**Kick-off memo: reel handling cart**

Battery electrode plants move foil reels between racks and the shafts of coating, slitting and winding machines. Two people and a hoist do it today. We want one person to do it with a hand-pushed cart that has a powered lift and a cantilever mandrel.

**Reels and machines (fixed)**
- 6 inch cores (152.4 mm bore), up to 600 mm long; reels up to 400 mm in diameter and 285 kg.
- Shaft axes lie from 600 to 1,700 mm above the floor.
- Machine frames leave 100 mm free above the floor, which the cart may use.

**Use**
- Full lift travel in 30 s at most.
- The operator stands behind the reel and can't see the shaft he is aiming for.
- No hand force above 200 N, for pushing the loaded cart or for moving a reel on and off. The cart must stay put meanwhile.
- A reel must not leave the mandrel by itself.
- If mandrel or reel catches on something, up or down, the cart must not tip.
- 150 loaded lifts in an 8 hour shift on one battery charge; 24 V, 450 W at most.
- Emergency stop to ISO 13850, with a deliberate reset.

**Limits**
- 1,550 mm long, 850 mm wide with the wheels in any direction, 2,300 mm high.
- 300 kg empty.
- Dry, clean rooms with smooth, level floors. Nothing may drip or shed onto the foil.

**Business**
- 150 carts a year.
- Production cost of EUR 7,000 at most.

Processes and suppliers are open.

## Design

Below, x runs forward from the front of the base, and z up from the floor.

## Where a 285 kg reel sits

The reel weighs 285 × 9.81 = 2.8 kN. I put the mandrel's flange face at x 63 and the rear of a retaining stop at x 736, so 673 mm is free. A 600 mm core can slide between them, and its centre then lies anywhere from x 363 to 436. I size for 436.

Carriage and mandrel add about 510 N, so the lift carries 3.3 kN. It must also pass a proof load of 1.25 times the reel: 4.0 kN.

## Choices that shape the cart

| Question | Chosen | Alternative, and why it loses |
|---|---|---|
| Stability | Legs under the reel, wheels at x 445 | Counterweight, with wheels at the base's front: (285 × 436 − 262 × 100) / 410 = 240 kg of ballast, far over 300 kg in all |
| Mast | One fixed stage | Telescopic: a second set of rails, which the 2,300 mm height limit doesn't call for |
| Lift | Ball screw, 32 × 10 | Hydraulics: oil near foil. Trapezoidal screw at 35% efficiency: 3,306 × 0.010 / (2π × 10 × 0.35) = 1.5 N m, above the motor's 1.27 |
| Moving the reel | Ball transfer units | Plain tube at friction 0.2: 560 N by hand |
| Retaining stop | Sprung pin and hand lever | Electric actuator: another motor and cable at the tip, against the cost aim |

## Legs that go under the machine

The legs are 63.5 mm square tube, 26 mm off the floor, so their tops are at 89.5. The 80 mm wheels run inside the tips. If the front wheels carried the whole cart and a stalled lift, each would bear (2,570 + 3,500) / 2 = 3.0 kN, against a rated 350 kg (3.4 kN).

I estimate the empty cart at 262 kg, with its centre at x −100. Even a reel whose centre reaches the mandrel's tip doesn't tip it: 285 × 333 = 95,000 kg mm, against 262 × 545 = 143,000.

Swivel castors at the rear steer. A pedal lock presses a rubber pad on the floor with 600 N.

## A lift that stalls before the cart tips

One N m at the motor gives 10 × 0.85 × 2π / 0.010 = 5.3 kN at the carriage. The load needs 0.62 N m. A 200 W motor gives 0.64 at 3,000 rpm, too little for the proof load, so I take 400 W and 1.27 N m. Its 1.5 N m brake holds a load that back-drives with 0.53 N m.

**Raising.** The drive's torque limit of 0.75 N m stalls the lift at 4.0 kN. That leaves 3.5 kN at a caught mandrel. Tipping the cart forward takes 2,570 × 545 / 333 = 4.2 kN at the tip.

**Lowering.** The carriage only rests on the ball nut, so the screw can't pull it down. If the mandrel lands on something, the nut sinks up to 8 mm and a switch stops the drive. What is underneath feels 510 N. Lifting the front wheels takes 2,570 × 270 / 1,148 = 600 N at the tip, with the castors at their worst.

The screw hangs in tension from two angular contact bearings at the top. The lower bearing floats. Gearbox and motor hang below it in the base.

## A welded mast with straight rails

The column is a folded channel with a closed box welded behind its web, because an open channel twists easily. Two raised pads are milled and ground after welding. The cutter must run out at both ends, so the foot is a U and the cap rails are screwed in later.

Brackets for the screw's ends are dowelled to the same pads. They are ground and bored after welding. The screw's three pilots have 0.8 mm of play, so it is set parallel to the rails without shims, then tightened.

Four guide blocks sit 254 mm apart in height. The reel loads each with 2,796 × 520 / 254 / 2 = 2.9 kN, against a rated 26.5 kN.

## A mandrel that rolls the reel and keeps it

The tube is 133 mm with an 8 mm wall. Three rows of balls, 14 in all, lie on the core's circle, which leaves 9.7 mm under the tube for entering. The top row of four is rated 600 kg by itself. At the first pair of ball holes, a caught mandrel's 3.5 kN at the tip puts 3.5 × 0.65 = 2.3 kN m on about 70,000 mm³. That gives 33 N/mm², or about 100 at the holes' edges with a notch factor of 3, against 235 for S235; core and balls set the tube's size, not strength.

The stop pin stands 21 mm out under the nose. Its ramp lets a core push it in, and it springs out behind the reel. The lever's 32 mm crank swings 40 degrees and draws it in by 2 × 32 × sin 20° = 21.9 mm. The grip ends 220 mm from the axis, so it shows beside a 400 mm reel. It latches only shut: a second hole would free both hands, but would also hold the pin in and let a reel roll off.

The pin runs in a dry-running bush, 24 × 27 × 30 mm, pressed into the mouth of its bore. A core meets the ramp 19 mm outside, and the ramp turns (1 − 0.3) / (1 + 0.3) = 0.54 of its push inward. A plain bore that has run dry would take 1.5 × 0.4 = 0.6 in friction, and the pin would jam. With the bush it is 1.25 × 0.2 + 0.25 × 0.4 = 0.35, so 20 N of spring and weight take 20 / (0.54 − 0.35) = 105 N.

A camera and a distance sensor in the nose show the operator the shaft.

## Pieces for 150 carts a year

At this volume no die or mould pays, so most pieces are cut from plate, tube and bar.

| Pieces | Material | Process, and what it asks |
|---|---|---|
| Chassis, column, brackets, carriage | S235 | Laser, fold, weld; seats machined afterwards |
| Legs, handles | S235 tube | Saw, mill, bend; solid ends where bolts clamp the handles |
| Mandrel tube, flange | S235 | Saw, grind, mill; turn |
| Nut plate | S235 bar | Saw; seat, bore and heel milled in one set-up |
| Hood, covers, console | DC01 | Laser, fold, powder coat; oversize screw holes |
| Bearing cartridge, axles | C45 | Turn |
| Coupling housing, gearbox plate, nose | 6061-T6 | Turn; nose hard anodised |
| Stop lever, shaft, crank, spindle | S355 | Laser or bar, weld |
| Stop pin | 42CrMo4 | Turn, mill, nickel plate |

Rails, screw, drive, wheels, castors, floor lock, ball units, battery and electrics are bought, except for a control board of our own.

## Power, cables and stop

A full loaded lift takes 3,306 × 1.1 / (0.85 × 0.7) = 6.1 kJ, or 1.7 Wh. With 28 W of electronics, a shift needs 150 × 1.7 + 8 × 28 = 480 Wh. The 25.6 V, 40 Ah pack holds 1,024 Wh and lifts out by its handle.

Console cables climb the box behind the column. Three cables follow the carriage in an energy chain. The tip's two have slack inside the mandrel, so the nose comes out far enough to unplug.

The stop button's two contacts act through a safety relay on the contactor and the drive's torque-off input. Only a separate button resets it.

## Assembly and service

1. Weld, machine and coat the frames; fit legs, castors and floor lock.
2. Build the mast lying down: rails, brackets, carriage, screw, drive.
3. Stand it on its dowels, bolt it, and wire the deck.
4. Slide the hood on from behind; fit the covers.
5. Fit root plate, stop shaft, mandrel, nose, handles and console.

Motor and gearbox come out through a hatch in the front wall. After a drive fault, a spanner on the screw's top winds the load down.

## Check against the brief

| Target | Verdict |
|---|---|
| 600 mm cores, 600 to 1,700 mm axis | Met: 673 free; limit switches trip 4 mm beyond the range |
| 30 s travel | Met: 1,100 / 50 = 22 s |
| 100 mm gap | Met: 89.5 |
| 1,550 × 850 × 2,300 mm | Met: 1,380 × 746 (castors swung out) × 2,053 |
| 300 kg | Met on estimate: 262, though over my 230 kg budget |
| 24 V, 450 W | Met by calculation: 364 W at the stall limit |
| Shift on one charge | Met by calculation: 480 of 1,024 Wh |
| Seeing the shaft | Camera and sensor fitted; to be tested |
| 200 N by hand, cart stays put | To be tested; the stop pin alone takes 105 N as a reel goes on |
| Reel kept on | Met with the lever shut and the pin free: the pin laps the core's end by 11 mm. Missed if the lever is let go open and stays there, which only the lever's own position shows. No hole latches it open, which costs a hand until the core covers the pin. But the latch pin rubs on the root plate with 21 × 115 × 0.2 = 480 N mm, and the stop spring turns the lever back with as little as 10 × 32 × cos 20° = 300. The lever needs a return spring of its own: its place, and a force that still lets the latch drop in, have to be worked out, and this return has to be tested |
| No tipping when caught | Missed for a reel caught on the way down, the first weak spot below. The rest is to be tested: margins are 3.5 to 4.2 kN, and 510 to 600 N |
| ISO 13850 stop | Not met yet: the red button needs a yellow background, and the console behind it is white. A yellow ring must go under its collar; the stop's function is to be tested |
| Clean foil | Covers and lip seals fitted; to be tested |
| EUR 7,000 | Not costed, which has to be done before release; hand travel, one motor, bought units and no tooling serve it |

Weak spots, of which I accept only the last:
- Under a reel the nut stays seated, so a caught descent is seen only as a 0.7 kN drop in motor load. If that is missed, 3.3 kN can bear on the obstacle, while (2,570 × 270 + 2,796 × 733) / 1,148 = 2.4 kN at the tip lifts the front wheels. A load cell at the screw's top bearings must stop the lift, up or down, well before the cart tips; its trip load has to be tested. Its seat under the bearing cartridge, the share of the load that the cartridge's screws carry past it, its cable and its stop circuit have to be worked out.
- Stuck inside, the stop pin would let the reel go with the lever shut. It has to be tested in its bush without grease.
- The left handle's front bolts end 3.8 mm from the energy chain; longer ones would foul it.

The model that follows still lacks the load cell, the lever's return spring and the stop button's yellow ring. It can't be released without them: the first two keep a reel or the cart from falling, and ISO 13850 asks for the third.

design.py (build123d, millimetres) builds the pieces and their assembly, and ends with product, the parts list, where each made piece names the folder of its shop programs. Part 1 of 5:

FILE: design.py
"""Semi-automatic reel handling cart: a hand-pushed chassis, a ball screw lift in a covered mast, and a cantilever mandrel.

x runs along the mandrel from the front of the base, y across from the middle, z up from the floor.
"""

import math

from build123d import *


# Sheet and plate, as stocked
T_LABEL, T_COVER, T_HOOD, T_PANEL, T_FLOOR, T_WALL = 0.76, 1.52, 1.9, 3.04, 4.76, 6.35
T_LEVER, T_PAD, T_CHEEK, T_SHELF, T_PLATE = 7.94, 9.53, 12.7, 15.88, 19.05
R_THIN, R_BOX, R_WELL, R_WALL = 2, 3.5, 5.5, 8  # inside bend radii
GRIND, ROUGH_GRIND = 0.2, 0.5  # taken off a ground seat, and off a plate that welding has bowed
SPOT = 1  # depth of a seat that is milled after welding
LEAD_IN = 0.5  # chamfer on bores, spigots and shaft ends
FIT = 0.04  # play of a spigot or journal, off the shaft
TIGHT = 0.03  # a dowel's hole is reamed so much under
ALIGN = 0.8  # play of the three pilots on the screw's axis: they are set in line with the rails, then tightened
PITCH = {3: 0.5, 4: 0.7, 5: 0.8, 6: 1, 8: 1.25, 10: 1.5, 12: 1.75}  # ISO coarse threads
CLEARANCE = {3: 3.4, 4: 4.5, 5: 5.5, 6: 6.6, 8: 9, 10: 11, 12: 13.5}  # ISO 273, medium
WIDE = {4: 5.5, 5: 6.5, 6: 7.5}  # clearance that takes up the errors of folding and welding
SHOULDER_THREAD = 13  # depth of the M6 thread for an ISO 7379 shoulder screw

# Hood
BASE_L, BASE_Y = 500, 320  # length and half width
SKIRT_Z, LEDGE_Z, HOOD_Z = 208, 310, 415
SLOPE_Y, TOP_Y, TOP_L = 256, 154, 360  # foot and top of the sloping sides; length of the top
HOOD_GAP, HOOD_PAD = 1.5, 18  # between the hood and what it slides over; rubber pads fill it at the side screws
HOOD_PLUG, HOOD_PLUG_HOLE = (-232, 118), 10
SIDE_SLOPE = math.degrees(math.atan2(HOOD_Z - LEDGE_Z, SLOPE_Y - TOP_Y))
BACK_SLOPE = math.degrees(math.atan2(HOOD_Z - LEDGE_Z, BASE_L - TOP_L))
VENT_L, VENT_W, VENT_PITCH, VENT_RISE, VENT_COLUMNS, VENT_ROWS, VENT_Z = 28, 9, 42, 19, 13, 4, 264
HOOD_SCREW_Z, HOOD_SCREW_X, HOOD_SCREW_Y = 232, (-478, -16), 302

# Chassis
BODY_L, BODY_Z = 247, 26  # lower body: length and ground clearance
DECK_TOP, DECK_RIM = SKIRT_Z + T_WALL, 37
DECK_L, DECK_Y = BASE_L - T_HOOD, BASE_Y - T_HOOD - HOOD_GAP
WALL_VENT_Y, WALL_VENT_Z, WALL_VENT_RISE = 184, 120, 32
WALL_SCREWS = [(side * 288, 181) for side in (-1, 1)]  # one in each upper corner of the rear wall, for an antistatic drag strap
RIB_H = 120  # two ribs under the edges of the mast seat
CHEEK_WINDOW = (-210, -37, 108, 186, 15)  # behind the side panel
HATCH_Y, HATCH_Z, HATCH_LAP = 100, (48, 186), 19  # opening in the front wall by which motor and gearbox are changed
HATCH_SCREWS = [(side * (HATCH_Y + 10), z) for side in (-1, 1) for z in (HATCH_Z[0] + 12, HATCH_Z[1] - 12)]
WELL_X, WELL_Y = -352, 125
SEAT_X, SEAT_Y = (-248, -8), 137  # mast seat and mast foot
SEAT_TOP = DECK_TOP + T_PLATE - GRIND
FOOT_TOP = SEAT_TOP + T_CHEEK
FOOT_BOLTS = [(x, side * 117) for side in (-1, 1) for x in (-215, -155, -90, -30)]  # M12
DOWEL_D, FOOT_DOWELS = 8, [(-122, -120), (-122, 120)]
DRIVE_WAY, AIR_HOLE = (-176, -23, -72, 72, 30), 122  # the drive passes through seat and deck
GROMMET_HOLE, GROMMET_BORE = 30, 23
WALL_GROMMET_Z, DECK_GROMMET = 53, (-200, -162)  # battery cables

# Legs and front wheels
LEG, LEG_WALL, LEG_R, LEG_TIP = 63.5, 4.76, 7, 492
LEG_Y, LEG_Z, LEG_TOP = BASE_Y - LEG / 2, BODY_Z + LEG / 2, BODY_Z + LEG
LEG_INSIDE, LEG_BEVEL = LEG - 2 * LEG_WALL, 14
LEG_ENDS = (T_PANEL - BODY_L, LEG_TIP - T_PANEL)  # the tube, between its caps
LEG_BOLTS, LEG_ACCESS = [-222 + 65 * k for k in range(4)], 17
CHEEK_Y = BASE_Y - LEG
WHEEL_X, WHEEL_D, WHEEL_W, WHEEL_HUB, AXLE_D = 445, 80, 50, 50, 12
WHEEL_WINDOW, WINDOW_R = WHEEL_X - 46, 6  # where the opening under the wheel begins
FORK_X = WHEEL_WINDOW - 20  # the leg's end is milled as a short length, welded on and dressed flush
SPACER_D, SPACER_L = 17, 1.8
AXLE_HEAD, AXLE_HEAD_H, AXLE_GROOVE, AXLE_CLIP, AXLE_END = 16, 2, 9, 1.1, 3  # groove for DIN 6799 size 9
AXLE_R, AXLE_GROOVE_Z = (AXLE_D - FIT) / 2, LEG + 0.7
AXLE_L = AXLE_GROOVE_Z + AXLE_CLIP + AXLE_END

# Castors and floor lock
CASTOR_X, CASTOR_Y, CASTOR_D, CASTOR_W, CASTOR_TRAIL = -412, 250, 160, 48, 42
CASTOR_PLATE, CASTOR_HOLES, CASTOR_T, CASTOR_HUB = (140, 110), (105, 80), 5, 54  # standard top plate
CASTOR_BOLTS = [(CASTOR_X + i * CASTOR_HOLES[0] / 2, side * CASTOR_Y + j * CASTOR_HOLES[1] / 2) for side in (-1, 1) for i in (-1, 1) for j in (-1, 1)]
LOCK_X, LOCK_TUBE, LOCK_TUBE_L, LOCK_ROD, LOCK_PAD, LOCK_PIN = -440, 42, 104, 32, 88, 10
LOCK_PIVOT, LOCK_KNEE, LOCK_TOP = (0, -146), (36, -68), (64, -20)  # toggle pins (x, z) from the plate's top, just past centre
LOCK_SWING, RELEASE_SWING = 32, 10.8
RELEASE_HEEL, RELEASE_ELBOW, HEEL_PIN = (25, -40), (-24, -134), 8  # the release lever turns on the knee pin, and its heel bears on the tube
LOCK_WIRE, LOCK_COIL, LOCK_SPRING_Y, LOCK_LEGS = 2.4, 23.2, 18.9, ((-90, 2.5), (-10.4, -45))  # return spring on the pivot, and its tips
LOCK_HOLES = [(x, side * 46) for x in (-28, 60) for side in (-1, 1)]
LOCK_BOLTS = [(LOCK_X + x, y) for x, y in LOCK_HOLES]

# Battery
BATTERY_X, BATTERY_L, BATTERY_W, BATTERY_FOOT = -301, 88, 226, 30
SOCKET_Z = BODY_Z + T_WALL
BATTERY_Z = SOCKET_Z + BATTERY_FOOT
BATTERY_PLAY, BATTERY_TOP = 1, HOOD_Z - T_PANEL
BATTERY_KEY = 20  # one corner of pack, hood and deck is cut off, so that the pack goes in one way only
BATTERY_FEET_Y, SOCKET_SCREW_Y = 85, 44
LID_SCREWS = [(i * 32, j * 60) for i in (-1, 1) for j in (-1, 1)]
GRAB_SPAN, GRAB_H, GRAB_BAR, GRAB_W = 194, 72, 26, 34

# Mast covers
MAST_REAR, MAST_FRONT, MAST_Y, MAST_R, MAST_Z = -248, -3, 95, 15, 2050
COVER_Z, COVER_TOP = HOOD_Z + 2, MAST_Z - T_HOOD
COVER_R = MAST_R - T_COVER
CAP_Y = MAST_Y + 1  # the welded cap can't spring over the column as the covers do
SEAM_X, SEAM, BAND_Z = -130, 2, 2026
COVER_SCREW_X, COVER_SCREW_Z = (-143, -118), [429 + 315 * k for k in range(6)]
# The pendant holder takes the place of one screw
COVER_SCREWS = [(x, side, z) for x in COVER_SCREW_X for side in (-1, 1) for z in COVER_SCREW_Z if (x, side, z) != (COVER_SCREW_X[0], -1, COVER_SCREW_Z[2])]
CAP_RAIL_X, CAP_RAIL_W, CAP_RAIL_T = (-135, -22), 25, 4  # equal angle, screwed into the column once its pads are ground
CAP_RAIL_Y, CAP_RAIL_Z, CAP_SCREW_X = MAST_Y - T_COVER - T_FLOOR - CAP_RAIL_W / 2, COVER_TOP - CAP_RAIL_W / 2, (-120, -62, -32)
CAP_SCREWS = [(x, side * CAP_RAIL_Y) for side in (-1, 1) for x in CAP_SCREW_X]
LUG_Y, LUG_W, LUG_TOP = 20, 20, 440  # two lugs hold the foot of the front cover's middle strip
LUG_SCREWS = [(side * LUG_Y, COVER_SCREW_Z[0]) for side in (-1, 1)]
STIFFENER, STIFFENER_T, STIFFENER_Z = 15, 8, (450, 2000)  # a flat bar on edge behind that strip takes a push of 200 N
LABEL_W, LABEL_Z = 104, (1063, 1168)

# Column and guides
COLUMN_Y, COLUMN_FRONT, RAIL_X = MAST_Y - T_COVER, MAST_FRONT - T_COVER - T_SHELF, -184
PAD_W, PAD_Z, PAD_STOCK = 26, (295, 2005), 1.5  # two raised pads, milled and ground from end to end after welding, carry rails and brackets
PAD_H = T_PAD - PAD_STOCK
WEB_IN, WEB_OUT, COLUMN_IN = RAIL_X - PAD_H, RAIL_X - PAD_H - T_FLOOR, COLUMN_Y - T_FLOOR
FOOT_GAP_X, FOOT_GAP_Y, FOOT_GAP_R = RAIL_X - 2, 82, 4  # the foot is a U, cut deeper than the pads' faces: cutter and wheel run out at both ends of the column
BOX_X, BOX_Y, BOX_ACCESS = -241, 70, 40  # a closed box behind the web takes the twist (90 kN m a radian at full lift) and ducts the cables
BOX_WAY_X, BOX_WAY_Z, BOX_WAY, BOX_WAY_BORE = -214, (282, 326), 24, 18  # grommets for the cables that cross, and for those that climb
RAIL_Y, RAIL_Z, RAIL_L = 55, 1150, 1510
RAIL_W, RAIL_H, RAIL_WAIST, RAIL_PITCH, RAIL_COUNT, RAIL_SINK = 23, 22, 16.6, 60, 25, 9  # size 25 profile rail
RAIL_HOLES = [RAIL_PITCH * (k - (RAIL_COUNT - 1) / 2) for k in range(RAIL_COUNT)]
BLOCK_H, BLOCK_GAP, BLOCK_W, BLOCK_L, BLOCK_STEEL, BLOCK_HOLES, BLOCK_Z = 40, 5.5, 48, 84, 58, 35, 127
SHELF_Z, HEAD_Z = 375, 1908  # undersides
SHELF_TOP, HEAD_TOP = SHELF_Z + T_SHELF, HEAD_Z + T_PLATE
# Shelf and head plate are brackets, bored from their ground backs after welding, then dowelled and bolted to the pads
BACK_T, BACK_H, BACK_SCREWS, BACK_DOWELS = T_CHEEK - ROUGH_GRIND, 92, (32, 80), (56,)  # heights from the plate's edge
BRACKET_X, BRACKET_Y, BRACKET_TAPER, BRACKET_NOSE = RAIL_X + BACK_T, 84, -95, 40
GUSSET_Y, GUSSET_L, GUSSET_H, GUSSET_CLIP = 74, 66, 68, 8
BRACKET_SCREW_Z, BRACKET_DOWEL_Z = ([*(SHELF_TOP - z for z in heights), *(HEAD_Z + z for z in heights)] for heights in (BACK_SCREWS, BACK_DOWELS))
BUFFER_X, BUFFER_Y, BUFFER_D, BUFFER_H, BUFFER_STUD = -123, 61, 40, 30, 15  # a pair takes 17 kN in 6 mm, with the blocks still 20 from the rails' ends
COLUMN_GROMMET, CLIP_Z = (-60, 300), (470, 660, 850, 1050)

# Lift drive
AXIS_Z, LIFT_LOW, LIFT_HIGH = 826, 600, 1700  # height of the mandrel's axis
SCREW_X, SCREW_D, LEAD, JOURNAL, DRIVE_END = -84, 32, 10, 25, 20
NUT_D, NUT_L, NUT_FLANGE, NUT_FLAT, NUT_T, NUT_CIRCLE = 50, 90, 80, 62, 12, 65  # DIN 69051 flanged nut
NUT_ANGLES = (0, 45, 135, 180, 225, 315)
# The carriage only rests on the nut, which six shoulder screws keep from turning, so the screw can't pull it down. When the mandrel
# is set down on something, the nut sinks away from its seat, and a switch over its flange ends the lowering within 4 mm.
# What is underneath bears the carriage's 510 N; it takes 600 N at the mandrel's tip to lift the front wheels, with the castors at their worst.
NUT_DROP = 8
LIFT_OFF_D, LIFT_OFF_L, LIFT_OFF_GAP, LIFT_OFF_R, LIFT_OFF_ANGLE = 8, 40, 0.5, 34, 22.5  # the switch opens at a gap of 2
LIFT_OFF_AT = (LIFT_OFF_R * math.cos(math.radians(LIFT_OFF_ANGLE)), LIFT_OFF_R * math.sin(math.radians(LIFT_OFF_ANGLE)))
WINDING_FLATS, WINDING_L = 17, 15  # a hexagon on top of the screw: with the cap off, a spanner winds a load down through the slipping brake
BEARING_D, BEARING_W = 52, 15  # 7205 and 6205
CARTRIDGE_D, CARTRIDGE_FLANGE, CARTRIDGE_T, CARTRIDGE_L, CARTRIDGE_LIP, CARTRIDGE_CIRCLE = 66, 104, 12, 37, 44, 86
CARTRIDGE_SEAT, CARTRIDGE_TOP = CARTRIDGE_FLANGE + 2, HEAD_TOP - SPOT + CARTRIDGE_T
HOUSING_FLANGE, HOUSING_T, HOUSING_PILOT, HOUSING_D, HOUSING_BORE, HOUSING_L, HOUSING_SEAT = 116, 10, 84, 76, 64, 95, 24
HOUSING_CIRCLE, HOUSING_HOLE, HOUSING_ACCESS, HOUSING_ACCESS_Z = 100, 7, 12, 57
SHELF_SEAT, HOUSING_Z = HOUSING_FLANGE + 2, SHELF_Z + SPOT - HOUSING_T
CARTRIDGE_R = (CARTRIDGE_D - FIT) / 2
HOUSING_R, HOUSING_PILOT_L = (HOUSING_PILOT - FIT) / 2, HOUSING_T + T_SHELF - 2
GEARBOX_Z, GEARBOX_SPIGOT = HOUSING_Z - HOUSING_T, 2
GEARBOX_PILOT, GEARBOX_CIRCLE, GEARBOX_SHAFT, GEARBOX_L, FRAME, RATIO = 40, 52, 14, 82, 60, 10  # size 60 planetary gearbox
HUB_SCREW_Z, HUB_ACCESS = 17 - GEARBOX_L, 8
MOTOR_Z, MOTOR_L, BRAKE_L, ENCODER_L, MOTOR_PILOT, MOTOR_CIRCLE = GEARBOX_Z - GEARBOX_L, 78, 36, 26, 50, 70  # 60 frame servo
MOTOR_NM, MOTOR_PEAK_NM, MOTOR_RPM, EFFICIENCY = 1.27, 2.54, 3000, 0.85
LIFT_LIMIT = 4000  # N, at which the drive stalls: the carriage and 1.25 times the payload. That leaves 3.5 kN at the mandrel; 4.2 kN at its tip would lift the castors
COUPLING_D, COUPLING_L, COUPLING_Z = 40, 66, HOUSING_Z + 3
SET_SCREWS = ((19, 12), (18.5, HOUSING_ACCESS_Z - 3))  # radius of their tops, and height in the coupling
THREAD_Z = (HOUSING_Z + HOUSING_L - 4, CARTRIDGE_TOP - 2 * BEARING_W)  # between the screw's shoulders
LIMIT_D, LIMIT_GAP, LIMIT_BEYOND = 12, 2, 4  # the switches trip 4 beyond the range, the buffers are met 8 to 10 beyond it

# Carriage, from the mandrel's axis
CARRIAGE_X, CARRIAGE_Y, CARRIAGE_Z = RAIL_X + BLOCK_H, 81, 157
ARM_X = CARRIAGE_X + T_PLATE - GRIND
ARM_Y, ARM_Z, ARM_NOTCH, ARM_NOTCH_L = 54.5, 100, 20, 78
# The nut plate is an angle, milled by itself: its seat, level with the axis, its bore and the face of its heel are cut in one set-up.
# It goes through the carriage plate from behind, and is dowelled and bolted to the same ground back that lies on the blocks.
NUT_PLATE_Y, NUT_PLATE_T, NUT_PLATE_FRONT, HEEL_T, HEEL_L = 35, 25, -42, 20, 55
HEEL_SCREWS, HEEL_DOWELS = ([(side * 24, z) for side in (-1, 1) for z in heights] for heights in ((-13, -45), (-29,)))
HEEL_X, HEEL_DOWEL_IN = CARRIAGE_X - SCREW_X, 12  # the heel's face, from the screw; the dowels are pressed so far into the carriage plate
WINDOW_Y, WINDOW_Z, NUT_WAY_Y, NUT_WAY_Z = NUT_PLATE_Y + 2, (-1, 90), 13, -115  # the window for the nut plate, and the slot below it for the nut's flange
BLOCK_SCREWS = [(s * RAIL_Y + i * BLOCK_HOLES / 2, u * BLOCK_Z + j * BLOCK_HOLES / 2) for s in (-1, 1) for u in (-1, 1) for i in (-1, 1) for j in (-1, 1)]
ARM_SCREW_Z, ARM_THREAD = (-85, -40, 40, 85), 22
ARM_SCREWS = [(side * ARM_Y, z) for side in (-1, 1) for z in ARM_SCREW_Z]
SLOT_W, SLOT_TOP = 27, LIFT_HIGH + ARM_Z + 40  # leaves a finger room above the arm
LIMIT_Z = (LIFT_LOW - CARRIAGE_Z - LIMIT_BEYOND, LIFT_HIGH + CARRIAGE_Z + LIMIT_BEYOND)
CHAIN_Y, CHAIN_X, CHAIN_R, CHAIN_W, CHAIN_H, CHAIN_END_Z = 76, -36, 28, 18, 11, 60
CHAIN_LANES = {"lift-off": -5.5, "ranger": -0.5, "camera": 4.5}
CHAIN_FIXED_Z = (LIFT_LOW + LIFT_HIGH) / 2 + CHAIN_END_Z
CHAIN_WALL, CHAIN_BRACKET, CHAIN_SCREW_Z = 1.5, 36, (-9, -27)
CHAIN_STRAIGHT = (LIFT_HIGH - LIFT_LOW) / 2 + 60  # both strands together, with 60 to spare at each end of the lift
CHAIN_TURN_Z = (CHAIN_STRAIGHT + CHAIN_FIXED_Z + AXIS_Z + CHAIN_END_Z) / 2
CHAIN_LUG_X, CHAIN_BRACKET_SCREWS = -12, [(CHAIN_Y - 1.5, CHAIN_END_Z + z - 14) for z in CHAIN_SCREW_Z]
SEAL_T, SEAL_LAP = 1.5, 8

# Mandrel; its pieces are drawn along z, with x across and y up
ROOT, ROOT_TOP, ROOT_BEVEL, ROOT_SINK, ROOT_SINK_D = 200, 106, 8, 10.5, 17.5
PILOT_D, PILOT_L, ROOT_WAY, ROOT_WAY_D = 100, 4, (41, 0), 16
EARTH_X, EARTH_THREAD = -90, 14  # a screw on the plate's top takes an earthing lead
PILOT_R, SPIGOT_L = (PILOT_D - FIT) / 2, PILOT_L - 0.5
FLANGE_D, FLANGE_FRONT, FLANGE_BORE, FLANGE_SOCKET, FLANGE_SINK, FLANGE_SINK_D, FLANGE_CIRCLE = 200, 63, 90, 16, 16, 20, 170
FLANGE_T = FLANGE_FRONT - T_PLATE
FLANGE_ANGLES = [45 * k for k in range(8) if k != 5]  # the lever passes in the eighth place
TUBE_D, TUBE_WALL, TUBE_X = 133, 8, (FLANGE_FRONT - FLANGE_SOCKET, 768)  # cold-drawn tube
TUBE_PLAY, TUBE_SEAT, TUBE_SEAT_L = 1.2, TUBE_D - 2 * TUBE_WALL + 1, 50  # the flange's socket takes the tube as drawn; the nose's seat is ground
CORE = 152.4  # bore of a 6 inch core, which all three rows of balls touch
BALL_FIRST, BALL_PITCH, BALL_D, BALL_CUP, BALL_RIM, BALL_DEEP = 128, 149, 19, 28, 31, 14.5
BALL_SEAT_D, BALL_SEAT_R = BALL_RIM + 1, TUBE_D / 2 - 2  # spot faces set all balls to one height
BALLS = [(BALL_FIRST + BALL_PITCH * k, a) for a in (45, 135) for k in range(5)] + [(BALL_FIRST + BALL_PITCH * (k + 0.5), 90) for k in range(4)]
NOSE_X, NOSE_TIP, NOSE_BEVEL = 720, 778, 6
NOSE_L, NOSE_SPIGOT, NOSE_FLAT, NOSE_FLAT_L = NOSE_TIP - NOSE_X, TUBE_SEAT - 0.1, BALL_SEAT_R - BALL_DEEP - 1, 20  # two flats clear the last balls' cups
NOSE_CAP_Z, NOSE_THREAD = TUBE_X[1] - NOSE_X, 16
NOSE_SCREW_X, NOSE_SCREW_ANGLES, NOSE_SCREW_SUNK = 754, (45, 135, 225, 315), 0.7
CAMERA_D, CAMERA_L, CAMERA_SCREWS, CAMERA_WAY, CAMERA_WAY_D = 44, 16, [(-16, 0), (16, 0)], (16.5, -8.5), 6
RANGER_AT, RANGER_D, RANGER_THREAD = (36, -13), 18, 22
M8_SOCKET_D, M8_SOCKET_PITCH, M8_SOCKET_L, M8_SOCKET_FACE, M8_PLUG_THREAD, M8_PLUG_L = 10, 0.75, 12, 3, 6.5, 36.5  # IEC 61076-2-104
SLACK_X, SLACK_PITCH, SLACK_BENDS, SLACK_Y, SLACK_DROP = 180, 85, 5, 42, 38  # the tip's leads snake along the tube's floor, so that the nose comes out far enough to unplug

# Retaining stop
# The lever latches only shut: its grip is pulled forward, swung, and held until the core covers the pin. With the lever shut, a reel that goes on
# pushes the pin in by its ramp, and the pin springs out behind the reel. The pin runs dry, in a bush at the mouth of its bore.
STOP_X, STOP_D, STOP_OUT, STOP_TOP, STOP_BORE_END, STOP_HOLE = 748, 24, 21, 15, 50, 26  # the pin yields at 35 kN
STOP_BUSH_D, STOP_BUSH_L, STOP_BUSH_IN = 27, 30, 2  # outside, length, and how deep it sits in the nose's spigot; it ends short of the camera's pocket
STOP_RAMP, STOP_LAND = 45, 2  # the ramp ends 1 inside the tube, so a core meets it however low the mandrel enters
SHAFT_D, SHAFT_AT, SHAFT_TIP = 12, (27, 17), 5.5  # the shaft is pointed, so that it finds the spindle's funnel although it droops
TAIL_D = SHAFT_D - 0.15  # the shaft's tail is ground under, so that a pull at the grip doesn't cock it in its bush, which closes to 12 H7 when pressed in
CRANK, CRANK_W, CRANK_HUB, STOP_SWING, CRANK_PIN, CRANK_PIN_L = 32, 20, 30, 40, 8, 40
CRANK_T = T_CHEEK - GRIND  # ground to thickness, so that the crank runs free between its bush and its keeper
STOP_STROKE, STOP_WANDER = 2 * CRANK * math.sin(math.radians(STOP_SWING / 2)), CRANK * (1 - math.cos(math.radians(STOP_SWING / 2)))
STOP_R, STOP_L = STOP_D / 2 - 0.05, TUBE_D / 2 + STOP_OUT + STOP_TOP
# The pin hangs on the crank pin by the top of a pocket, which keeps the ramp forward, and is long enough for the pin to go in by itself
STOP_SLOT, STOP_SLOT_L, STOP_SLOT_DEEP, STOP_SLOT_R = CRANK_PIN + 0.3 + STOP_WANDER, CRANK_PIN + STOP_STROKE + 0.2, 9, 3.5
STOP_SLOT_X, STOP_SLOT_Z = SHAFT_AT[0] - CRANK + STOP_WANDER / 2, TUBE_D / 2 + STOP_OUT + SHAFT_AT[1] + (CRANK_PIN - STOP_STROKE - STOP_SLOT_L) / 2
NOSE_SLOT, NOSE_SLOT_L, NOSE_SLOT_DEEP = 12, 33, 22
BUSH_D, BUSH_L, BUSH_FLANGE, BUSH_T, WASHER_T, END_PLAY = 18, 12, 24, 3, 2.5, 0.1
LEVER_X, CRANK_X = T_PLATE - PILOT_L + BUSH_T + WASHER_T, NOSE_X - BUSH_T - END_PLAY - CRANK_T
# The crank turns on a spindle of its own in the nose. The shaft's cross pin slides in the spindle's slot, with 3 to spare at each end,
# and a spring in the spindle's bore presses the shaft back, so that a pin in the lever stays in its hole in the root plate.
SPINDLE_D, SPINDLE_L, SPINDLE_JOURNAL, SPINDLE_BORE, SPINDLE_FUNNEL, SPINDLE_SLOT = 24, 52, 26, 46, (23, 7), 23
SPINDLE_X, SPINDLE_R, CROSS_PIN = CRANK_X - SPINDLE_L, (SHAFT_D - FIT) / 2, 5
CROSS_PIN_X = SPINDLE_X + 12
SHAFT_X = (0, CROSS_PIN_X + 10.5 + SHAFT_TIP)
LATCH_R, LATCH_PIN, LATCH_PIN_L, LATCH_HOLE, LATCH_HOLE_L, LATCH_LIFT = 115, 6, 14, 8, 8, 5.5  # the pin stands 4.5 in its hole, and is lifted 1 clear
LATCH_SPRING_D, LATCH_WIRE, LATCH_COILS, LATCH_FREE, LATCH_SPRING_L = 11, 1, 9, 36, 22  # 16 N latched, 22 N lifted; the shaft's tip centres it
KEEPER_REACH, KEEPER_ANGLE, KEEPER_L = CRANK_HUB / 2 + 4.5, 105, 16  # a shoulder screw's head laps the crank's hub
KEEPER_AT = (SHAFT_AT[0] + KEEPER_REACH * math.cos(math.radians(KEEPER_ANGLE)), SHAFT_AT[1] + KEEPER_REACH * math.sin(math.radians(KEEPER_ANGLE)))
LEVER_W, LEVER_EYE, LEVER_LEAN, LEVER_DROP, LEVER_REACH = 12, 12.5, 30, 128, 199
LEVER_ANGLES, LEVER_ROOM = (-90 - LEVER_LEAN, -90 - LEVER_LEAN - STOP_SWING), LEVER_X + T_LEVER + LATCH_LIFT - T_PLATE  # shut and open; the sector's floor ends the pull
LATCH_AT = [(LATCH_R * math.cos(math.radians(angle)), LATCH_R * math.sin(math.radians(angle))) for angle in LEVER_ANGLES[:1]]  # from the shaft; there is no hole that would hold the lever open
LATCH_HOLES = [(SHAFT_AT[0] + x, SHAFT_AT[1] + y) for x, y in LATCH_AT]
GRIP_FROM, GRIP_L, GRIP_D, GRIP_TIGHT = 147, 70, (17, 26), 0.2
BARB_AT, BARB_L, BARB_H = (171, 187), 6, 0.6
SPRING_D, SPRING_WIRE, SPRING_COILS, SPRING_FREE, SPRING_L = 20, 1.2, 5, 50, STOP_BORE_END - STOP_TOP  # 10 N with the pin out, 23 N with it in; a core pushes it in with 105 N
STOP_BORE_L = NOSE_SPIGOT / 2 + STOP_BORE_END - (STOP_D - SPRING_D) / 2 / math.tan(math.radians(59))  # the spring seats in the drill's cone

# Handles
HANDLE_D, HANDLE_WALL, HANDLE_R, HANDLE_SPLAY = 25, 2.5, 38, 35
HANDLE_X, HANDLE_Z, HANDLE_BOLT_X = (-76, -214), (1647, 1155), (-94, -145)  # end and first bend of the stubs
HANDLE_CORNERS = ((268, 1576), (340, 1238))  # reach along the splay, and height
END_D, END_L, END_HEAD, END_HEAD_H, END_R = 19.6, 84, 24.5, 5, 4  # solid ends, by which the bolts clamp the stubs
END_Y, END_SEAT, END_SEAT_D = MAST_Y + HANDLE_WALL + END_D / 2, 6.5, 11.5  # the bolts' heads pass the outer wall and bear on these seats; their tips end flush in the column, clear of the energy chain

# Console; drawn with x across, y up its face and z out of it
CONSOLE_W, CONSOLE_L, CONSOLE_LEAN, CONSOLE_X, CONSOLE_Z = 214, 410, 10, -363, 1210
CONSOLE_BACK_Z, CONSOLE_TAB_Y, CONSOLE_TAB_Z, CONSOLE_LIP = (1196, 1600), 66, (1171, 1643), 22
CONSOLE_SCREWS = [(side * 53, z) for side in (-1, 1) for z in (1179, 1633)]
SHELL_SCREW_X, SHELL_SCREW_Z, CONSOLE_WAY_Z = MAST_REAR - 14, (1250, 1560), 1310
SCREEN_W, SCREEN_CUT, SCREEN_DEEP, CLAMP_SCREW_X, CLAMP_SCREW_Y = 208, 192, 26, 86, 40
TOUCH_Y, TOUCH_H, TOUCH_BEZEL, TOUCH_CUT, TOUCH_GLASS = 138, 152, 6, 138, (160, 91, 8)  # 7 inch panel; glass: width, height, offset
MONITOR_Y, MONITOR_H, MONITOR_BEZEL, MONITOR_CUT, MONITOR_GLASS = 317, 172, 15, 156, (170, 134, 4)
BUTTON_X, BUTTON_Y, BUTTON_HOLE = 48, 29, 22.3  # IEC 60947-5-1 panel hole
RADIO_X, RADIO_Z, RADIO_HOLE = -303, 1214, 12.2
RESET_X, RESET_Z = -303, 1260  # the safety relay's reset button, on the left side

# Pendant holder
HOLDER_X, HOLDER_W, HOLDER_DEEP, HOLDER_Z, POCKET_H, HOLDER_H = -183, 82, 73, 913, 100, 173
HOLDER_NOTCH, HOLDER_SCREWS = (44, 16), [(-25, 1075), (25, 1075), (12, 1006)]  # the last is reached through the notch
PENDANT, KNOB_Z = (68, 40, 146), 118

# Electrics
PANEL_X, PANEL_Y, PANEL_L, PANEL_W = -180, 244, 320, 116
PANEL_TOP = DECK_TOP + T_WALL  # aluminium plates lie flat on the deck, which takes their heat
PANEL_HOLES = [(i * 150, j * 49) for i in (-1, 1) for j in (-1, 1)]
PANEL_SCREWS = [(PANEL_X + x, side * PANEL_Y + y) for side in (-1, 1) for x, y in PANEL_HOLES]
EAR, EAR_T = 7, 2  # mounting ears of the bought units
# name: middle (x, y) and size; each stands on two ears, fore and aft of it in y
UNITS = {"Servo drive": ((-105, -244), (120, 76, 36)), "Contactor": ((-205, -236), (44, 44, 46)), "Fuse block": ((-266, -236), (46, 60, 30)),
         "Brake resistor": ((-308, -244), (20, 80, 18)), "Safety relay": ((-275, 240), (68, 70, 40))}
BOARD_X, BOARD_Y, BOARD_L, BOARD_W, BOARD_T, BOARD_STANDOFF = -125, 244, 160, 90, 1.6, 12
BOARD_Z = PANEL_TOP + BOARD_STANDOFF
BOARD_HOLES = [(i * 75, j * 40) for i in (-1, 1) for j in (-1, 1)] + [(0, -24), (0, 24)]
PLUG_NAMES = ("supply", "power button", "touch panel", "monitor", "radio", "drive", "safety relay", "ranger", "camera")
PLUGS = {name: (22 * (k % 6) - 55, (34, -34)[k // 6]) for k, name in enumerate(PLUG_NAMES)}
PLUG_H, PLUG_PITCH = 19, 3.81


CUT = Mode.SUBTRACT
LOW = (Align.CENTER, Align.CENTER, Align.MIN)
FACING_BACK = Plane(origin=(0, 0, 0), x_dir=(0, -1, 0), z_dir=(-1, 0, 0))


def sin(degrees):
    return math.sin(math.radians(degrees))


def cos(degrees):
    return math.cos(math.radians(degrees))


def tan(degrees):
    return math.tan(math.radians(degrees))


def circle_of(d, angles=(45, 135, 225, 315), x=0):
    """Points on a bolt circle."""
    return [(x + d / 2 * cos(a), d / 2 * sin(a)) for a in angles]


def rect(x0, x1, y0, y1, r=0):
    return [(x0, y0, r), (x1, y0, r), (x1, y1, r), (x0, y1, r)]


def both_sides(half):
    """An outline that is symmetric about y, from its right half."""
    return [*half, *((-p[0], *p[1:]) for p in reversed(half))]


def outline(corners, plane=Plane.XY):
    """A sketch through corners (x, y) or (x, y, radius)."""
    with BuildSketch(plane) as sketch:
        with BuildLine():
            Polyline([c[:2] for c in corners], close=True)
        make_face()
        for x, y, r in (c for c in corners if c[2:] and c[2]):
            fillet(sketch.vertices().sort_by_distance((x, y, 0))[0], r)
    return sketch.sketch


def slab(corners, thickness, plane=Plane.XY, mode=Mode.ADD):
    """Extrudes an outline from its plane."""
    extrude(outline(corners, plane), thickness, dir=plane.z_dir, mode=mode)


def block(x0, x1, y0, y1, z0, z1, mode=Mode.ADD):
    with Locations(((x0 + x1) / 2, (y0 + y1) / 2, (z0 + z1) / 2)):
        Box(abs(x1 - x0), abs(y1 - y0), abs(z1 - z0), mode=mode)


def rod(d, z0, z1, spots=((0, 0),), plane=Plane.XY, mode=Mode.ADD):
    """Cylinders square to a plane, from z0 to z1."""
    with Locations(*[plane.location * Pos(x, y, (z0 + z1) / 2) for x, y in spots]):
        Cylinder(d / 2, abs(z1 - z0), mode=mode)


def holes(d, z0, z1, spots=((0, 0),), plane=Plane.XY):
    rod(d, z0, z1, spots, plane, CUT)


def turned(profile, plane=Plane.XY, mode=Mode.ADD):
    """Revolves a profile of (radius, z) about the plane's normal."""
    upright = Plane(plane.origin, plane.x_dir, -plane.y_dir)
    revolve(outline(profile, upright), Axis(plane.origin, plane.z_dir), mode=mode)


def blind_thread(d, depth, mouth, pitch=None):
    """A tapped hole that runs along the normal of the plane at its mouth; the drill goes three pitches deeper."""
    pitch = pitch or PITCH[d]
    core, end = round(d - pitch + 0.01, 1) / 2, depth + 3 * pitch
    turned([(0, -1), (d / 2, -1), (d / 2, depth), (core, depth), (core, end), (0, end + core / tan(59))], mouth, CUT)


def countersink(d, depth, mouth):
    """The seat of an ISO 10642 screw and its clearance hole."""
    head, hole = 1.12 * d, CLEARANCE[d] / 2
    turned([(0, -1), (head + 1, -1), (hole, head - hole), (hole, depth), (0, depth)], mouth, CUT)


def lead_in(d, z, way, spots=((0, 0),)):
    """Chamfers the mouth of a bore at height z; way is +1 if the bore opens upward."""
    for x, y in spots:
        turned([(0, 0), (d / 2 + LEAD_IN, 0), (d / 2, LEAD_IN), (0, LEAD_IN)], Plane((x, y, z), z_dir=(0, 0, -way)), CUT)


def fold(plane, middle, heading, width, angle, t, r):
    """Adds a bend to the edge of a sheet that lies on the plane, and gives the plane of the flange: x along the bend, y away from it."""
    out = plane.x_dir * cos(heading) + plane.y_dir * sin(heading)
    start, along = plane.from_local_coords(middle), out.cross(plane.z_dir)
    centre = start + plane.z_dir * (t + r if angle > 0 else -r)
    axis = Axis(centre, along if angle > 0 else -along)
    revolve(outline(rect(-width / 2, width / 2, 0, t), Plane(start, along, -out)), axis, abs(angle))
    return Plane(centre + (start - centre).rotate(axis, abs(angle)), along, plane.z_dir.rotate(axis, abs(angle)))


def channel(plane, half, height, depth, t, r):
    """An upright U of sheet: its web lies on the plane, half to each side; its legs reach depth along the normal."""
    flat = half - r - t
    slab(rect(-flat, flat, 0, height), t, plane)
    for side, heading in ((1, 0), (-1, 180)):
        leg = fold(plane, (side * flat, height / 2), heading, height, 90, t, r)
        slab(rect(-height / 2, height / 2, 0, depth - r - t), t, leg)


def slots(length, width, spots, plane, depth, rotation=0):
    with BuildSketch(plane) as sketch:
        with Locations(*spots):
            SlotOverall(length, width, rotation)
    extrude(sketch.sketch, depth, both=True, mode=CUT)


def at(point, toward, across=None):
    """A place whose z points that way."""
    return Plane(origin=point, x_dir=across, z_dir=toward).location


def radial(z, angle, radius):
    """The plane on a round face, looking in toward the z axis."""
    return Plane((radius * cos(angle), radius * sin(angle), z), (0, 0, 1), (-cos(angle), -sin(angle), 0))


def battery_outline(play=0, r=5):
    """The pack from above, with its keyed corner at the front on the left."""
    x, y, key = BATTERY_L / 2 + play, BATTERY_W / 2 + play, BATTERY_KEY + 0.6 * play
    return [(-x, -y, r), (x, -y, r), (x, y - key), (x - key, y), (-x, y, r)]


# ---- Chassis: one weldment


def make_deck():
    back = R_WALL + T_WALL
    rear, half, rim = back - DECK_L, DECK_Y - back, DECK_RIM - back
    length, ear = -T_HOOD - rear, R_WALL - 0.5  # the rims reach into the open corners
    with BuildPart() as deck:
        slab(rect(rear, -T_HOOD, -half, half), T_WALL)
        flange = fold(Plane.XY, (rear, 0), 180, 2 * half, 90, T_WALL, R_WALL)
        slab(both_sides([(half, 0), (half + ear, 3), (half + ear, rim)]), T_WALL, flange)
        for side in (-1, 1):
            flange = fold(Plane.XY, (rear + length / 2, side * half), side * 90, length, 90, T_WALL, R_WALL)
            slab([(side * s, d) for s, d in ((length / 2, 0), (length / 2, rim), (-length / 2 - ear, rim), (-length / 2 - ear, 3), (-length / 2, 0))], T_WALL, flange)
        slab(battery_outline(BATTERY_PLAY, 4), T_WALL, Plane((BATTERY_X, 0, 0), (1, 0, 0)), CUT)  # guides the battery
        slab(rect(*DRIVE_WAY), T_WALL, mode=CUT)
        holes(GROMMET_HOLE, 0, T_WALL, [DECK_GROMMET])
        holes(CLEARANCE[10], 0, T_WALL, CASTOR_BOLTS + LOCK_BOLTS)
        holes(5, 0, T_WALL, PANEL_SCREWS)
        holes(14, 0, T_WALL, FOOT_BOLTS + FOOT_DOWELS)  # run-out for the seat's taps and reamer
        z = HOOD_SCREW_Z - SKIRT_Z
        holes(5, -BASE_Y, BASE_Y, [(x, z) for x in HOOD_SCREW_X], Plane.XZ)
        holes(5, -BASE_L, T_WALL - DECK_L, [(-HOOD_SCREW_Y, z), (HOOD_SCREW_Y, z)], Plane.YZ)
    return deck.part


def cross_wall():
    """Reaches over the legs, which bear up against its shoulders."""
    high, wide = SKIRT_Z - BODY_Z, BASE_Y - T_PANEL
    slab(both_sides([(CHEEK_Y, 0), (CHEEK_Y, LEG, 2), (wide, LEG), (wide, high)]), T_WALL)


def make_front_wall():
    with BuildPart() as wall:
        cross_wall()
        slab(rect(-HATCH_Y, HATCH_Y, HATCH_Z[0] - BODY_Z, HATCH_Z[1] - BODY_Z, 10), T_WALL, mode=CUT)
        holes(5, 0, T_WALL, [(y, z - BODY_Z) for y, z in HATCH_SCREWS])
    return wall.part


def make_service_hatch():
    with BuildPart() as hatch:
        slab(rect(-HATCH_Y - HATCH_LAP, HATCH_Y + HATCH_LAP, HATCH_Z[0] - HATCH_LAP, HATCH_Z[1] + HATCH_LAP, 8), T_HOOD)
        holes(CLEARANCE[5], 0, T_HOOD, HATCH_SCREWS)
    return hatch.part


def make_rear_wall():
    vents = [(side * (WALL_VENT_Y + i * VENT_PITCH / 2), WALL_VENT_Z - BODY_Z + j * WALL_VENT_RISE) for side in (-1, 1) for i in (-1, 1) for j in range(3)]
    with BuildPart() as wall:
        cross_wall()
        slots(VENT_L, VENT_W, vents, Plane.XY, T_WALL)
        holes(GROMMET_HOLE, 0, T_WALL, [(0, WALL_GROMMET_Z - BODY_Z)])
        holes(5, 0, T_WALL, [(y, z - BODY_Z) for y, z in WALL_SCREWS])
    return wall.part


def make_cheek():
    with BuildPart() as cheek:
        slab(rect(T_WALL - BODY_L, -T_WALL, 0, SKIRT_Z - BODY_Z), T_CHEEK)
        slab(rect(*CHEEK_WINDOW), T_CHEEK, Plane((0, -BODY_Z, 0), (1, 0, 0)), CUT)
        holes(10, 0, T_CHEEK, [(x, LEG / 2) for x in LEG_BOLTS])
    return cheek.part


def make_chassis_rib():
    with BuildPart() as rib:
        slab(rect(T_WALL - BODY_L, -T_WALL, -RIB_H, 0), T_WALL)
    return rib.part


def make_side_panel():
    with BuildPart() as panel:
        slab(rect(-BODY_L, 0, 0, SKIRT_Z - LEG_TOP), T_PANEL)
    return panel.part


def make_chassis_floor():
    with BuildPart() as floor:
        slab(rect(T_WALL - BODY_L, -T_WALL, T_CHEEK - CHEEK_Y, CHEEK_Y - T_CHEEK), T_FLOOR)
        holes(AIR_HOLE, 0, T_FLOOR, [(SCREW_X, 0)])  # lets air up past the motor
    return floor.part


def make_battery_well():
    with BuildPart() as well:
        channel(Plane.YZ, WELL_Y, SKIRT_Z - BODY_Z, -WELL_X - BODY_L, T_PANEL, R_WELL)
    return well.part


def make_well_floor():
    rear, half = WELL_X + T_PANEL - BATTERY_X, WELL_Y - T_PANEL
    with BuildPart() as floor:
        slab([(rear, -half, R_WELL + 1), (-BODY_L - BATTERY_X, -half), (-BODY_L - BATTERY_X, half), (rear, half, R_WELL + 1)], T_WALL)
        holes(6, 0, T_WALL, [(0, -BATTERY_FEET_Y), (0, BATTERY_FEET_Y)])
        holes(4, 0, T_WALL, [(0, -SOCKET_SCREW_Y), (0, SOCKET_SCREW_Y)])
    return floor.part


def foot_plate(thickness, opening, bolt_hole, dowel_hole):
    slab(rect(*SEAT_X, -SEAT_Y, SEAT_Y, 10), thickness)
    slab(rect(*opening), thickness, mode=CUT)
    holes(bolt_hole, 0, thickness, FOOT_BOLTS)
    holes(dowel_hole, 0, thickness, FOOT_DOWELS)


def make_mast_seat():
    with BuildPart() as seat:
        foot_plate(T_PLATE - GRIND, DRIVE_WAY, 12, DOWEL_D - TIGHT)
    return seat.part


# ---- Legs


def square_tube(start, end):
    half, inner = LEG / 2, LEG_INSIDE / 2
    slab(rect(-half, half, -half, half, LEG_R), end - start, Plane.YZ.offset(start))
    slab(rect(-inner, inner, -inner, inner, LEG_R - LEG_WALL), end - start, Plane.YZ.offset(start), CUT)


def make_leg():
    """As it lies on the right; the left one is turned over."""
    with BuildPart() as leg:
        square_tube(LEG_ENDS[0], FORK_X)
        holes(LEG_ACCESS, 0, LEG, [(x, 0) for x in LEG_BOLTS], Plane.XZ)
        holes(CLEARANCE[10], -LEG, 0, [(x, 0) for x in LEG_BOLTS], Plane.XZ)
    return leg.part


def make_wheel_fork():
    half, inner, tip = LEG / 2, LEG_INSIDE / 2, LEG_ENDS[1]
    with BuildPart() as fork:
        square_tube(FORK_X, tip)
        slab([(WHEEL_WINDOW, -inner, WINDOW_R), (tip, -inner), (tip, inner), (WHEEL_WINDOW, inner, WINDOW_R)], LEG_R + 1, Plane.XY.offset(-half), CUT)
        slab([(tip - LEG_BEVEL, -half), (tip, -half), (tip, LEG_BEVEL - half)], LEG, Plane.XZ.offset(-half), CUT)
        holes(AXLE_D, -half, half, [(WHEEL_X, WHEEL_D / 2 - LEG_Z)], Plane.XZ)
    return fork.part


def make_leg_heel():
    with BuildPart() as cap:
        slab(rect(-LEG / 2, LEG / 2, -LEG / 2, LEG / 2, LEG_R), T_PANEL)
    return cap.part


def make_leg_toe():
    with BuildPart() as cap:
        slab(both_sides([(LEG / 2, LEG_BEVEL - LEG / 2), (LEG / 2, LEG / 2, LEG_R)]), T_PANEL)
    return cap.part


def make_axle():
    with BuildPart() as axle:
        turned([(0, -AXLE_HEAD_H), (AXLE_HEAD / 2 - LEAD_IN, -AXLE_HEAD_H), (AXLE_HEAD / 2, LEAD_IN - AXLE_HEAD_H), (AXLE_HEAD / 2, 0), (AXLE_R, 0),
                (AXLE_R, AXLE_L - LEAD_IN), (AXLE_R - LEAD_IN, AXLE_L), (0, AXLE_L)])
        turned(rect(AXLE_GROOVE / 2, AXLE_D, AXLE_GROOVE_Z, AXLE_GROOVE_Z + AXLE_CLIP + 0.05), mode=CUT)
    return axle.part


def make_wheel_spacer():
    with BuildPart() as spacer:
        rod(SPACER_D, 0, SPACER_L)
        holes(AXLE_D + 0.2, 0, SPACER_L)
    return spacer.part


# ---- Hood


def hood_inside(z):
    """Where the inner faces of the back and side slopes meet at a height: x and y."""
    return (-BASE_L + (z - LEDGE_Z) / tan(BACK_SLOPE) + T_HOOD / sin(BACK_SLOPE), SLOPE_Y - (z - LEDGE_Z) / tan(SIDE_SLOPE) - T_HOOD / sin(SIDE_SLOPE))


def make_hood_back():
    outer = R_THIN + T_HOOD
    lower, upper = outer * tan((90 - BACK_SLOPE) / 2), outer * tan(BACK_SLOPE / 2)  # taken from the flats by the bends
    high, half = LEDGE_Z - SKIRT_Z - lower, BASE_Y - T_HOOD
    run = (HOOD_Z - LEDGE_Z) / sin(BACK_SLOPE) - lower - upper
    foot = hood_inside(LEDGE_Z + lower * sin(BACK_SLOPE) - T_HOOD * cos(BACK_SLOPE))[1]
    crown = hood_inside(HOOD_Z - T_HOOD)[1]
    wall, long = Plane.YZ.offset(-BASE_L), TOP_L - upper
    with BuildPart() as back:
        slab(both_sides([(half, 0), (half, high, R_THIN + 0.5)]), T_HOOD, wall)
        slope = fold(wall, (0, high), 90, 2 * foot, 90 - BACK_SLOPE, T_HOOD, R_THIN)
        slab(both_sides([(foot, 0), (crown, run)]), T_HOOD, slope)
        top = fold(slope, (0, run), 90, 2 * crown, BACK_SLOPE, T_HOOD, R_THIN)
        notch, notch_y = long + MAST_REAR + 2, COLUMN_Y + HOOD_GAP  # slides in round the column
        slab(both_sides([(crown, 0), (crown, long), (notch_y, long), (notch_y, notch, MAST_R - 2)]), T_HOOD, top)
        roof = HOOD_Z - SKIRT_Z - T_HOOD
        slab(battery_outline(2 * BATTERY_PLAY, 6), T_HOOD, Plane((BATTERY_X, 0, roof), (1, 0, 0)), CUT)
        holes(HOOD_PLUG_HOLE, roof, roof + T_HOOD, [HOOD_PLUG])
        vents = [(VENT_PITCH * (i - (VENT_COLUMNS - 1) / 2), VENT_Z - SKIRT_Z + VENT_RISE * (j - (VENT_ROWS - 1) / 2)) for i in range(VENT_COLUMNS) for j in range(VENT_ROWS)]
        slots(VENT_L, VENT_W, vents, wall, T_HOOD)
        holes(WIDE[5], 0, T_HOOD, [(side * HOOD_SCREW_Y, HOOD_SCREW_Z - SKIRT_Z) for side in (-1, 1)], wall)
    return back.part


def make_left_hood_side():
    outer, hollow = R_THIN + T_HOOD, R_THIN * tan(SIDE_SLOPE / 2)
    high, ledge = LEDGE_Z - SKIRT_Z - outer, BASE_Y - SLOPE_Y - outer - hollow
    wall = Plane.XZ.offset(-BASE_Y)
    with BuildPart() as side:
        slab(rect(-BASE_L, 0, 0, high), T_HOOD, wall)
        flat = fold(wall, (-BASE_L / 2, high), 90, BASE_L, 90, T_HOOD, R_THIN)
        slab(rect(-BASE_L / 2, BASE_L / 2, 0, ledge), T_HOOD, flat)
        slope = fold(flat, (0, ledge), 90, BASE_L, -SIDE_SLOPE, T_HOOD, R_THIN)
        foot_z, crown_z = LEDGE_Z + hollow * sin(SIDE_SLOPE) - T_HOOD * cos(SIDE_SLOPE), HOOD_Z - T_HOOD
        foot, crown = hood_inside(foot_z)[0] + BASE_L / 2, hood_inside(crown_z)[0] + BASE_L / 2
        run = (crown_z - foot_z) / sin(SIDE_SLOPE)
        slab([(foot, 0), (BASE_L / 2, 0), (BASE_L / 2, run), (crown, run)], T_HOOD, slope)
        holes(WIDE[5], 0, T_HOOD, [(x, HOOD_SCREW_Z - SKIRT_Z) for x in HOOD_SCREW_X], wall)
    return side.part


def make_right_hood_side():
    with BuildPart() as side:
        add(make_left_hood_side())
        mirror(about=Plane.XZ, mode=Mode.REPLACE)
    return side.part

def make_hood_front():
    ledge, crown, slant = LEDGE_Z - T_HOOD - HOOD_GAP, HOOD_Z - T_HOOD - HOOD_GAP, HOOD_GAP / sin(SIDE_SLOPE)
    with BuildPart() as front:
        slab(both_sides([(DECK_Y, 0), (DECK_Y, ledge - SKIRT_Z, R_THIN + 0.5), (hood_inside(ledge)[1] - slant, ledge - SKIRT_Z, 4),
                         (hood_inside(crown)[1] - slant, crown - SKIRT_Z)]), T_HOOD)
    return front.part


def make_battery_lid():
    with BuildPart() as lid:
        slab(battery_outline(), T_PANEL)
        holes(CLEARANCE[8], 0, T_PANEL, [(0, -GRAB_SPAN / 2), (0, GRAB_SPAN / 2)])
        for x, y in LID_SCREWS:
            countersink(4, T_PANEL, Plane((x, y, T_PANEL), z_dir=(0, 0, -1)))
    return lid.part


# ---- Column: one weldment


def make_column():
    """Drawn with its foot at z = 0."""
    web = Plane.YZ.offset(WEB_OUT)
    with BuildPart() as column:
        channel(web, COLUMN_Y, COVER_TOP - FOOT_TOP, COLUMN_FRONT - WEB_OUT, T_FLOOR, R_WELL)
        for d, heights in ((8, [RAIL_Z + z for z in RAIL_HOLES]), (10, BRACKET_SCREW_Z + BRACKET_DOWEL_Z)):  # run-out for the pads' taps and reamer
            holes(d, 0, T_FLOOR, [(y, z - FOOT_TOP) for y in (-RAIL_Y, RAIL_Y) for z in heights], web)
        holes(LIMIT_D, 0, T_FLOOR, [(0, z - FOOT_TOP) for z in LIMIT_Z], web)
        holes(GROMMET_HOLE, -MAST_Y, MAST_Y, [(COLUMN_GROMMET[0], COLUMN_GROMMET[1] - FOOT_TOP)], Plane.XZ)
        holes(6, -MAST_Y, MAST_Y, [(x, z - FOOT_TOP) for x in HANDLE_BOLT_X for z in HANDLE_Z], Plane.XZ)
        holes(HUB_ACCESS, 0, MAST_Y, [(SCREW_X, GEARBOX_Z + HUB_SCREW_Z - FOOT_TOP)], Plane.XZ)  # for the key that frees the motor's shaft
        for x, side, z in COVER_SCREWS:
            holes(5, 0, -side * MAST_Y, [(x, z - FOOT_TOP)], Plane.XZ)
        holes(4, 0, MAST_Y, [(HOLDER_X + x, z - FOOT_TOP) for x, z in HOLDER_SCREWS[1:]], Plane.XZ)
        for z in CHAIN_SCREW_Z:
            countersink(4, T_FLOOR, Plane((CHAIN_X + CHAIN_LUG_X, COLUMN_Y, CHAIN_FIXED_Z + z - FOOT_TOP), z_dir=(0, -1, 0)))
        for x in CAP_SCREW_X:
            for side in (-1, 1):
                countersink(5, T_FLOOR, Plane((x, side * COLUMN_Y, CAP_RAIL_Z - FOOT_TOP), z_dir=(0, -side, 0)))
    return column.part


def make_column_box():
    """Drawn with its foot at z = 0."""
    back = Plane.YZ.offset(BOX_X)
    with BuildPart() as box:
        channel(back, BOX_Y, PAD_Z[1] - FOOT_TOP, WEB_OUT - BOX_X, T_PANEL, R_BOX)
        holes(BOX_WAY, -MAST_Y, MAST_Y, [(BOX_WAY_X, z - FOOT_TOP) for z in BOX_WAY_Z], Plane.XZ)
        holes(BOX_ACCESS, 0, T_PANEL, [(0, z - FOOT_TOP) for z in (*LIMIT_Z, CONSOLE_WAY_Z)], back)
    return box.part


def make_rail_pad():
    """Drawn lying down: x is the height above the floor."""
    with BuildPart() as pad:
        slab(rect(*PAD_Z, -PAD_W / 2, PAD_W / 2), PAD_H)
        for d, heights in ((6, [RAIL_Z + z for z in RAIL_HOLES]), (8, BRACKET_SCREW_Z), (DOWEL_D - TIGHT, BRACKET_DOWEL_Z)):
            holes(d, 0, PAD_H, [(z, 0) for z in heights])
    return pad.part


def make_mast_foot():
    with BuildPart() as foot:
        foot_plate(T_CHEEK, (FOOT_GAP_X, 0, -FOOT_GAP_Y, FOOT_GAP_Y, FOOT_GAP_R), CLEARANCE[12], DOWEL_D + 0.2)
    return foot.part


def make_cap_rail():
    """Its corner lies on the x axis; both legs have the same holes, so one piece serves both sides."""
    w, t, screws = CAP_RAIL_W, CAP_RAIL_T, [(x, CAP_RAIL_W / 2) for x in CAP_SCREW_X]
    with BuildPart() as rail:
        slab([(0, 0), (w, 0), (w, t), (t, t), (t, w), (0, w)], CAP_RAIL_X[1] - CAP_RAIL_X[0], Plane.YZ.offset(CAP_RAIL_X[0]))
        holes(5, 0, t, screws)
        holes(5, -t, 0, screws, Plane.XZ)
    return rail.part


# ---- Drive shelf and head plate: two welded brackets


def make_bracket_back():
    """Its ground face, z = 0, lies on the rail pads."""
    with BuildPart() as back:
        slab(rect(-BRACKET_Y, BRACKET_Y, 0, BACK_H), BACK_T)
        for d, heights in ((CLEARANCE[8], BACK_SCREWS), (DOWEL_D + 0.2, BACK_DOWELS)):
            holes(d, 0, BACK_T, [(y, z) for y in (-RAIL_Y, RAIL_Y) for z in heights])
    return back.part


def make_bracket_gusset():
    with BuildPart() as gusset:
        slab([(GUSSET_CLIP, 0), (GUSSET_L, 0), (GUSSET_L, GUSSET_CLIP), (GUSSET_CLIP, GUSSET_H), (0, GUSSET_H), (0, GUSSET_CLIP)], T_WALL)
    return gusset.part


def bracket_plate(thickness):
    """Drawn about the screw's axis; cables pass its cut corners."""
    half = [(BRACKET_X - SCREW_X, BRACKET_Y), (BRACKET_TAPER - SCREW_X, BRACKET_Y), (COLUMN_FRONT - SCREW_X, BRACKET_NOSE)]
    slab([*half, *((x, -y) for x, y in reversed(half))], thickness)
    holes(8, 0, thickness, [(BUFFER_X - SCREW_X, side * BUFFER_Y) for side in (-1, 1)])


def make_drive_shelf():
    with BuildPart() as shelf:
        bracket_plate(T_SHELF)
        holes(SHELF_SEAT, 0, SPOT)
        holes(HOUSING_PILOT + ALIGN, 0, T_SHELF)
        lead_in(HOUSING_PILOT + ALIGN, SPOT, -1)
        holes(6, 0, T_SHELF, circle_of(HOUSING_CIRCLE))
    return shelf.part


def make_head_plate():
    with BuildPart() as head:
        bracket_plate(T_PLATE)
        holes(CARTRIDGE_SEAT, T_PLATE - SPOT, T_PLATE)
        holes(CARTRIDGE_D + ALIGN, 0, T_PLATE)
        lead_in(CARTRIDGE_D + ALIGN, T_PLATE - SPOT, 1)
        holes(8, 0, T_PLATE, circle_of(CARTRIDGE_CIRCLE))
    return head.part


def make_cover_lug():
    with BuildPart() as lug:
        slab(rect(-LUG_W / 2, LUG_W / 2, SHELF_Z, LUG_TOP, 2), T_SHELF)
        holes(5, 0, T_SHELF, [(0, COVER_SCREW_Z[0])])
    return lug.part


# ---- Lift drive


def make_bearing_cartridge():
    """Its flange stands on z = 0; the seat is H7 for two 7205."""
    foot, seat, flange, c = CARTRIDGE_T - CARTRIDGE_L, CARTRIDGE_T - 2 * BEARING_W, CARTRIDGE_FLANGE / 2, LEAD_IN
    with BuildPart() as cartridge:
        turned([(CARTRIDGE_LIP / 2, foot), (CARTRIDGE_R - c, foot), (CARTRIDGE_R, foot + c), (CARTRIDGE_R, 0), (flange, 0), (flange, CARTRIDGE_T - c), (flange - c, CARTRIDGE_T),
                (BEARING_D / 2 + c, CARTRIDGE_T), (BEARING_D / 2, CARTRIDGE_T - c), (BEARING_D / 2, seat), (CARTRIDGE_LIP / 2, seat)])
        holes(CLEARANCE[8], 0, CARTRIDGE_T, circle_of(CARTRIDGE_CIRCLE))
    return cartridge.part


def make_bearing_cap():
    with BuildPart() as cap:
        rod(CARTRIDGE_FLANGE, 0, T_WALL)
        holes(CARTRIDGE_LIP, 0, T_WALL)
        holes(CLEARANCE[8], 0, T_WALL, circle_of(CARTRIDGE_CIRCLE))
    return cap.part


def make_coupling_housing():
    """The 6205 floats in the H7 seat at its top."""
    flange, body, seat, c = HOUSING_FLANGE / 2, HOUSING_D / 2, HOUSING_L - HOUSING_SEAT, LEAD_IN
    with BuildPart() as housing:
        turned([(HOUSING_BORE / 2 + c, 0), (flange - c, 0), (flange, c), (flange, HOUSING_T), (HOUSING_R, HOUSING_T), (HOUSING_R, HOUSING_PILOT_L - 1), (HOUSING_R - 1, HOUSING_PILOT_L),
                (body, HOUSING_PILOT_L), (body, HOUSING_L - 1), (body - 1, HOUSING_L), (BEARING_D / 2 + 1, HOUSING_L), (BEARING_D / 2, HOUSING_L - 1), (BEARING_D / 2, seat),
                (HOUSING_BORE / 2, seat - (HOUSING_BORE - BEARING_D) / 2), (HOUSING_BORE / 2, c)])
        holes(HOUSING_HOLE, 0, HOUSING_T, circle_of(HOUSING_CIRCLE))
        holes(HOUSING_ACCESS, 0, HOUSING_D, [(0, HOUSING_ACCESS_Z)], Plane.YZ)  # for the key of the coupling's set screw
    return housing.part
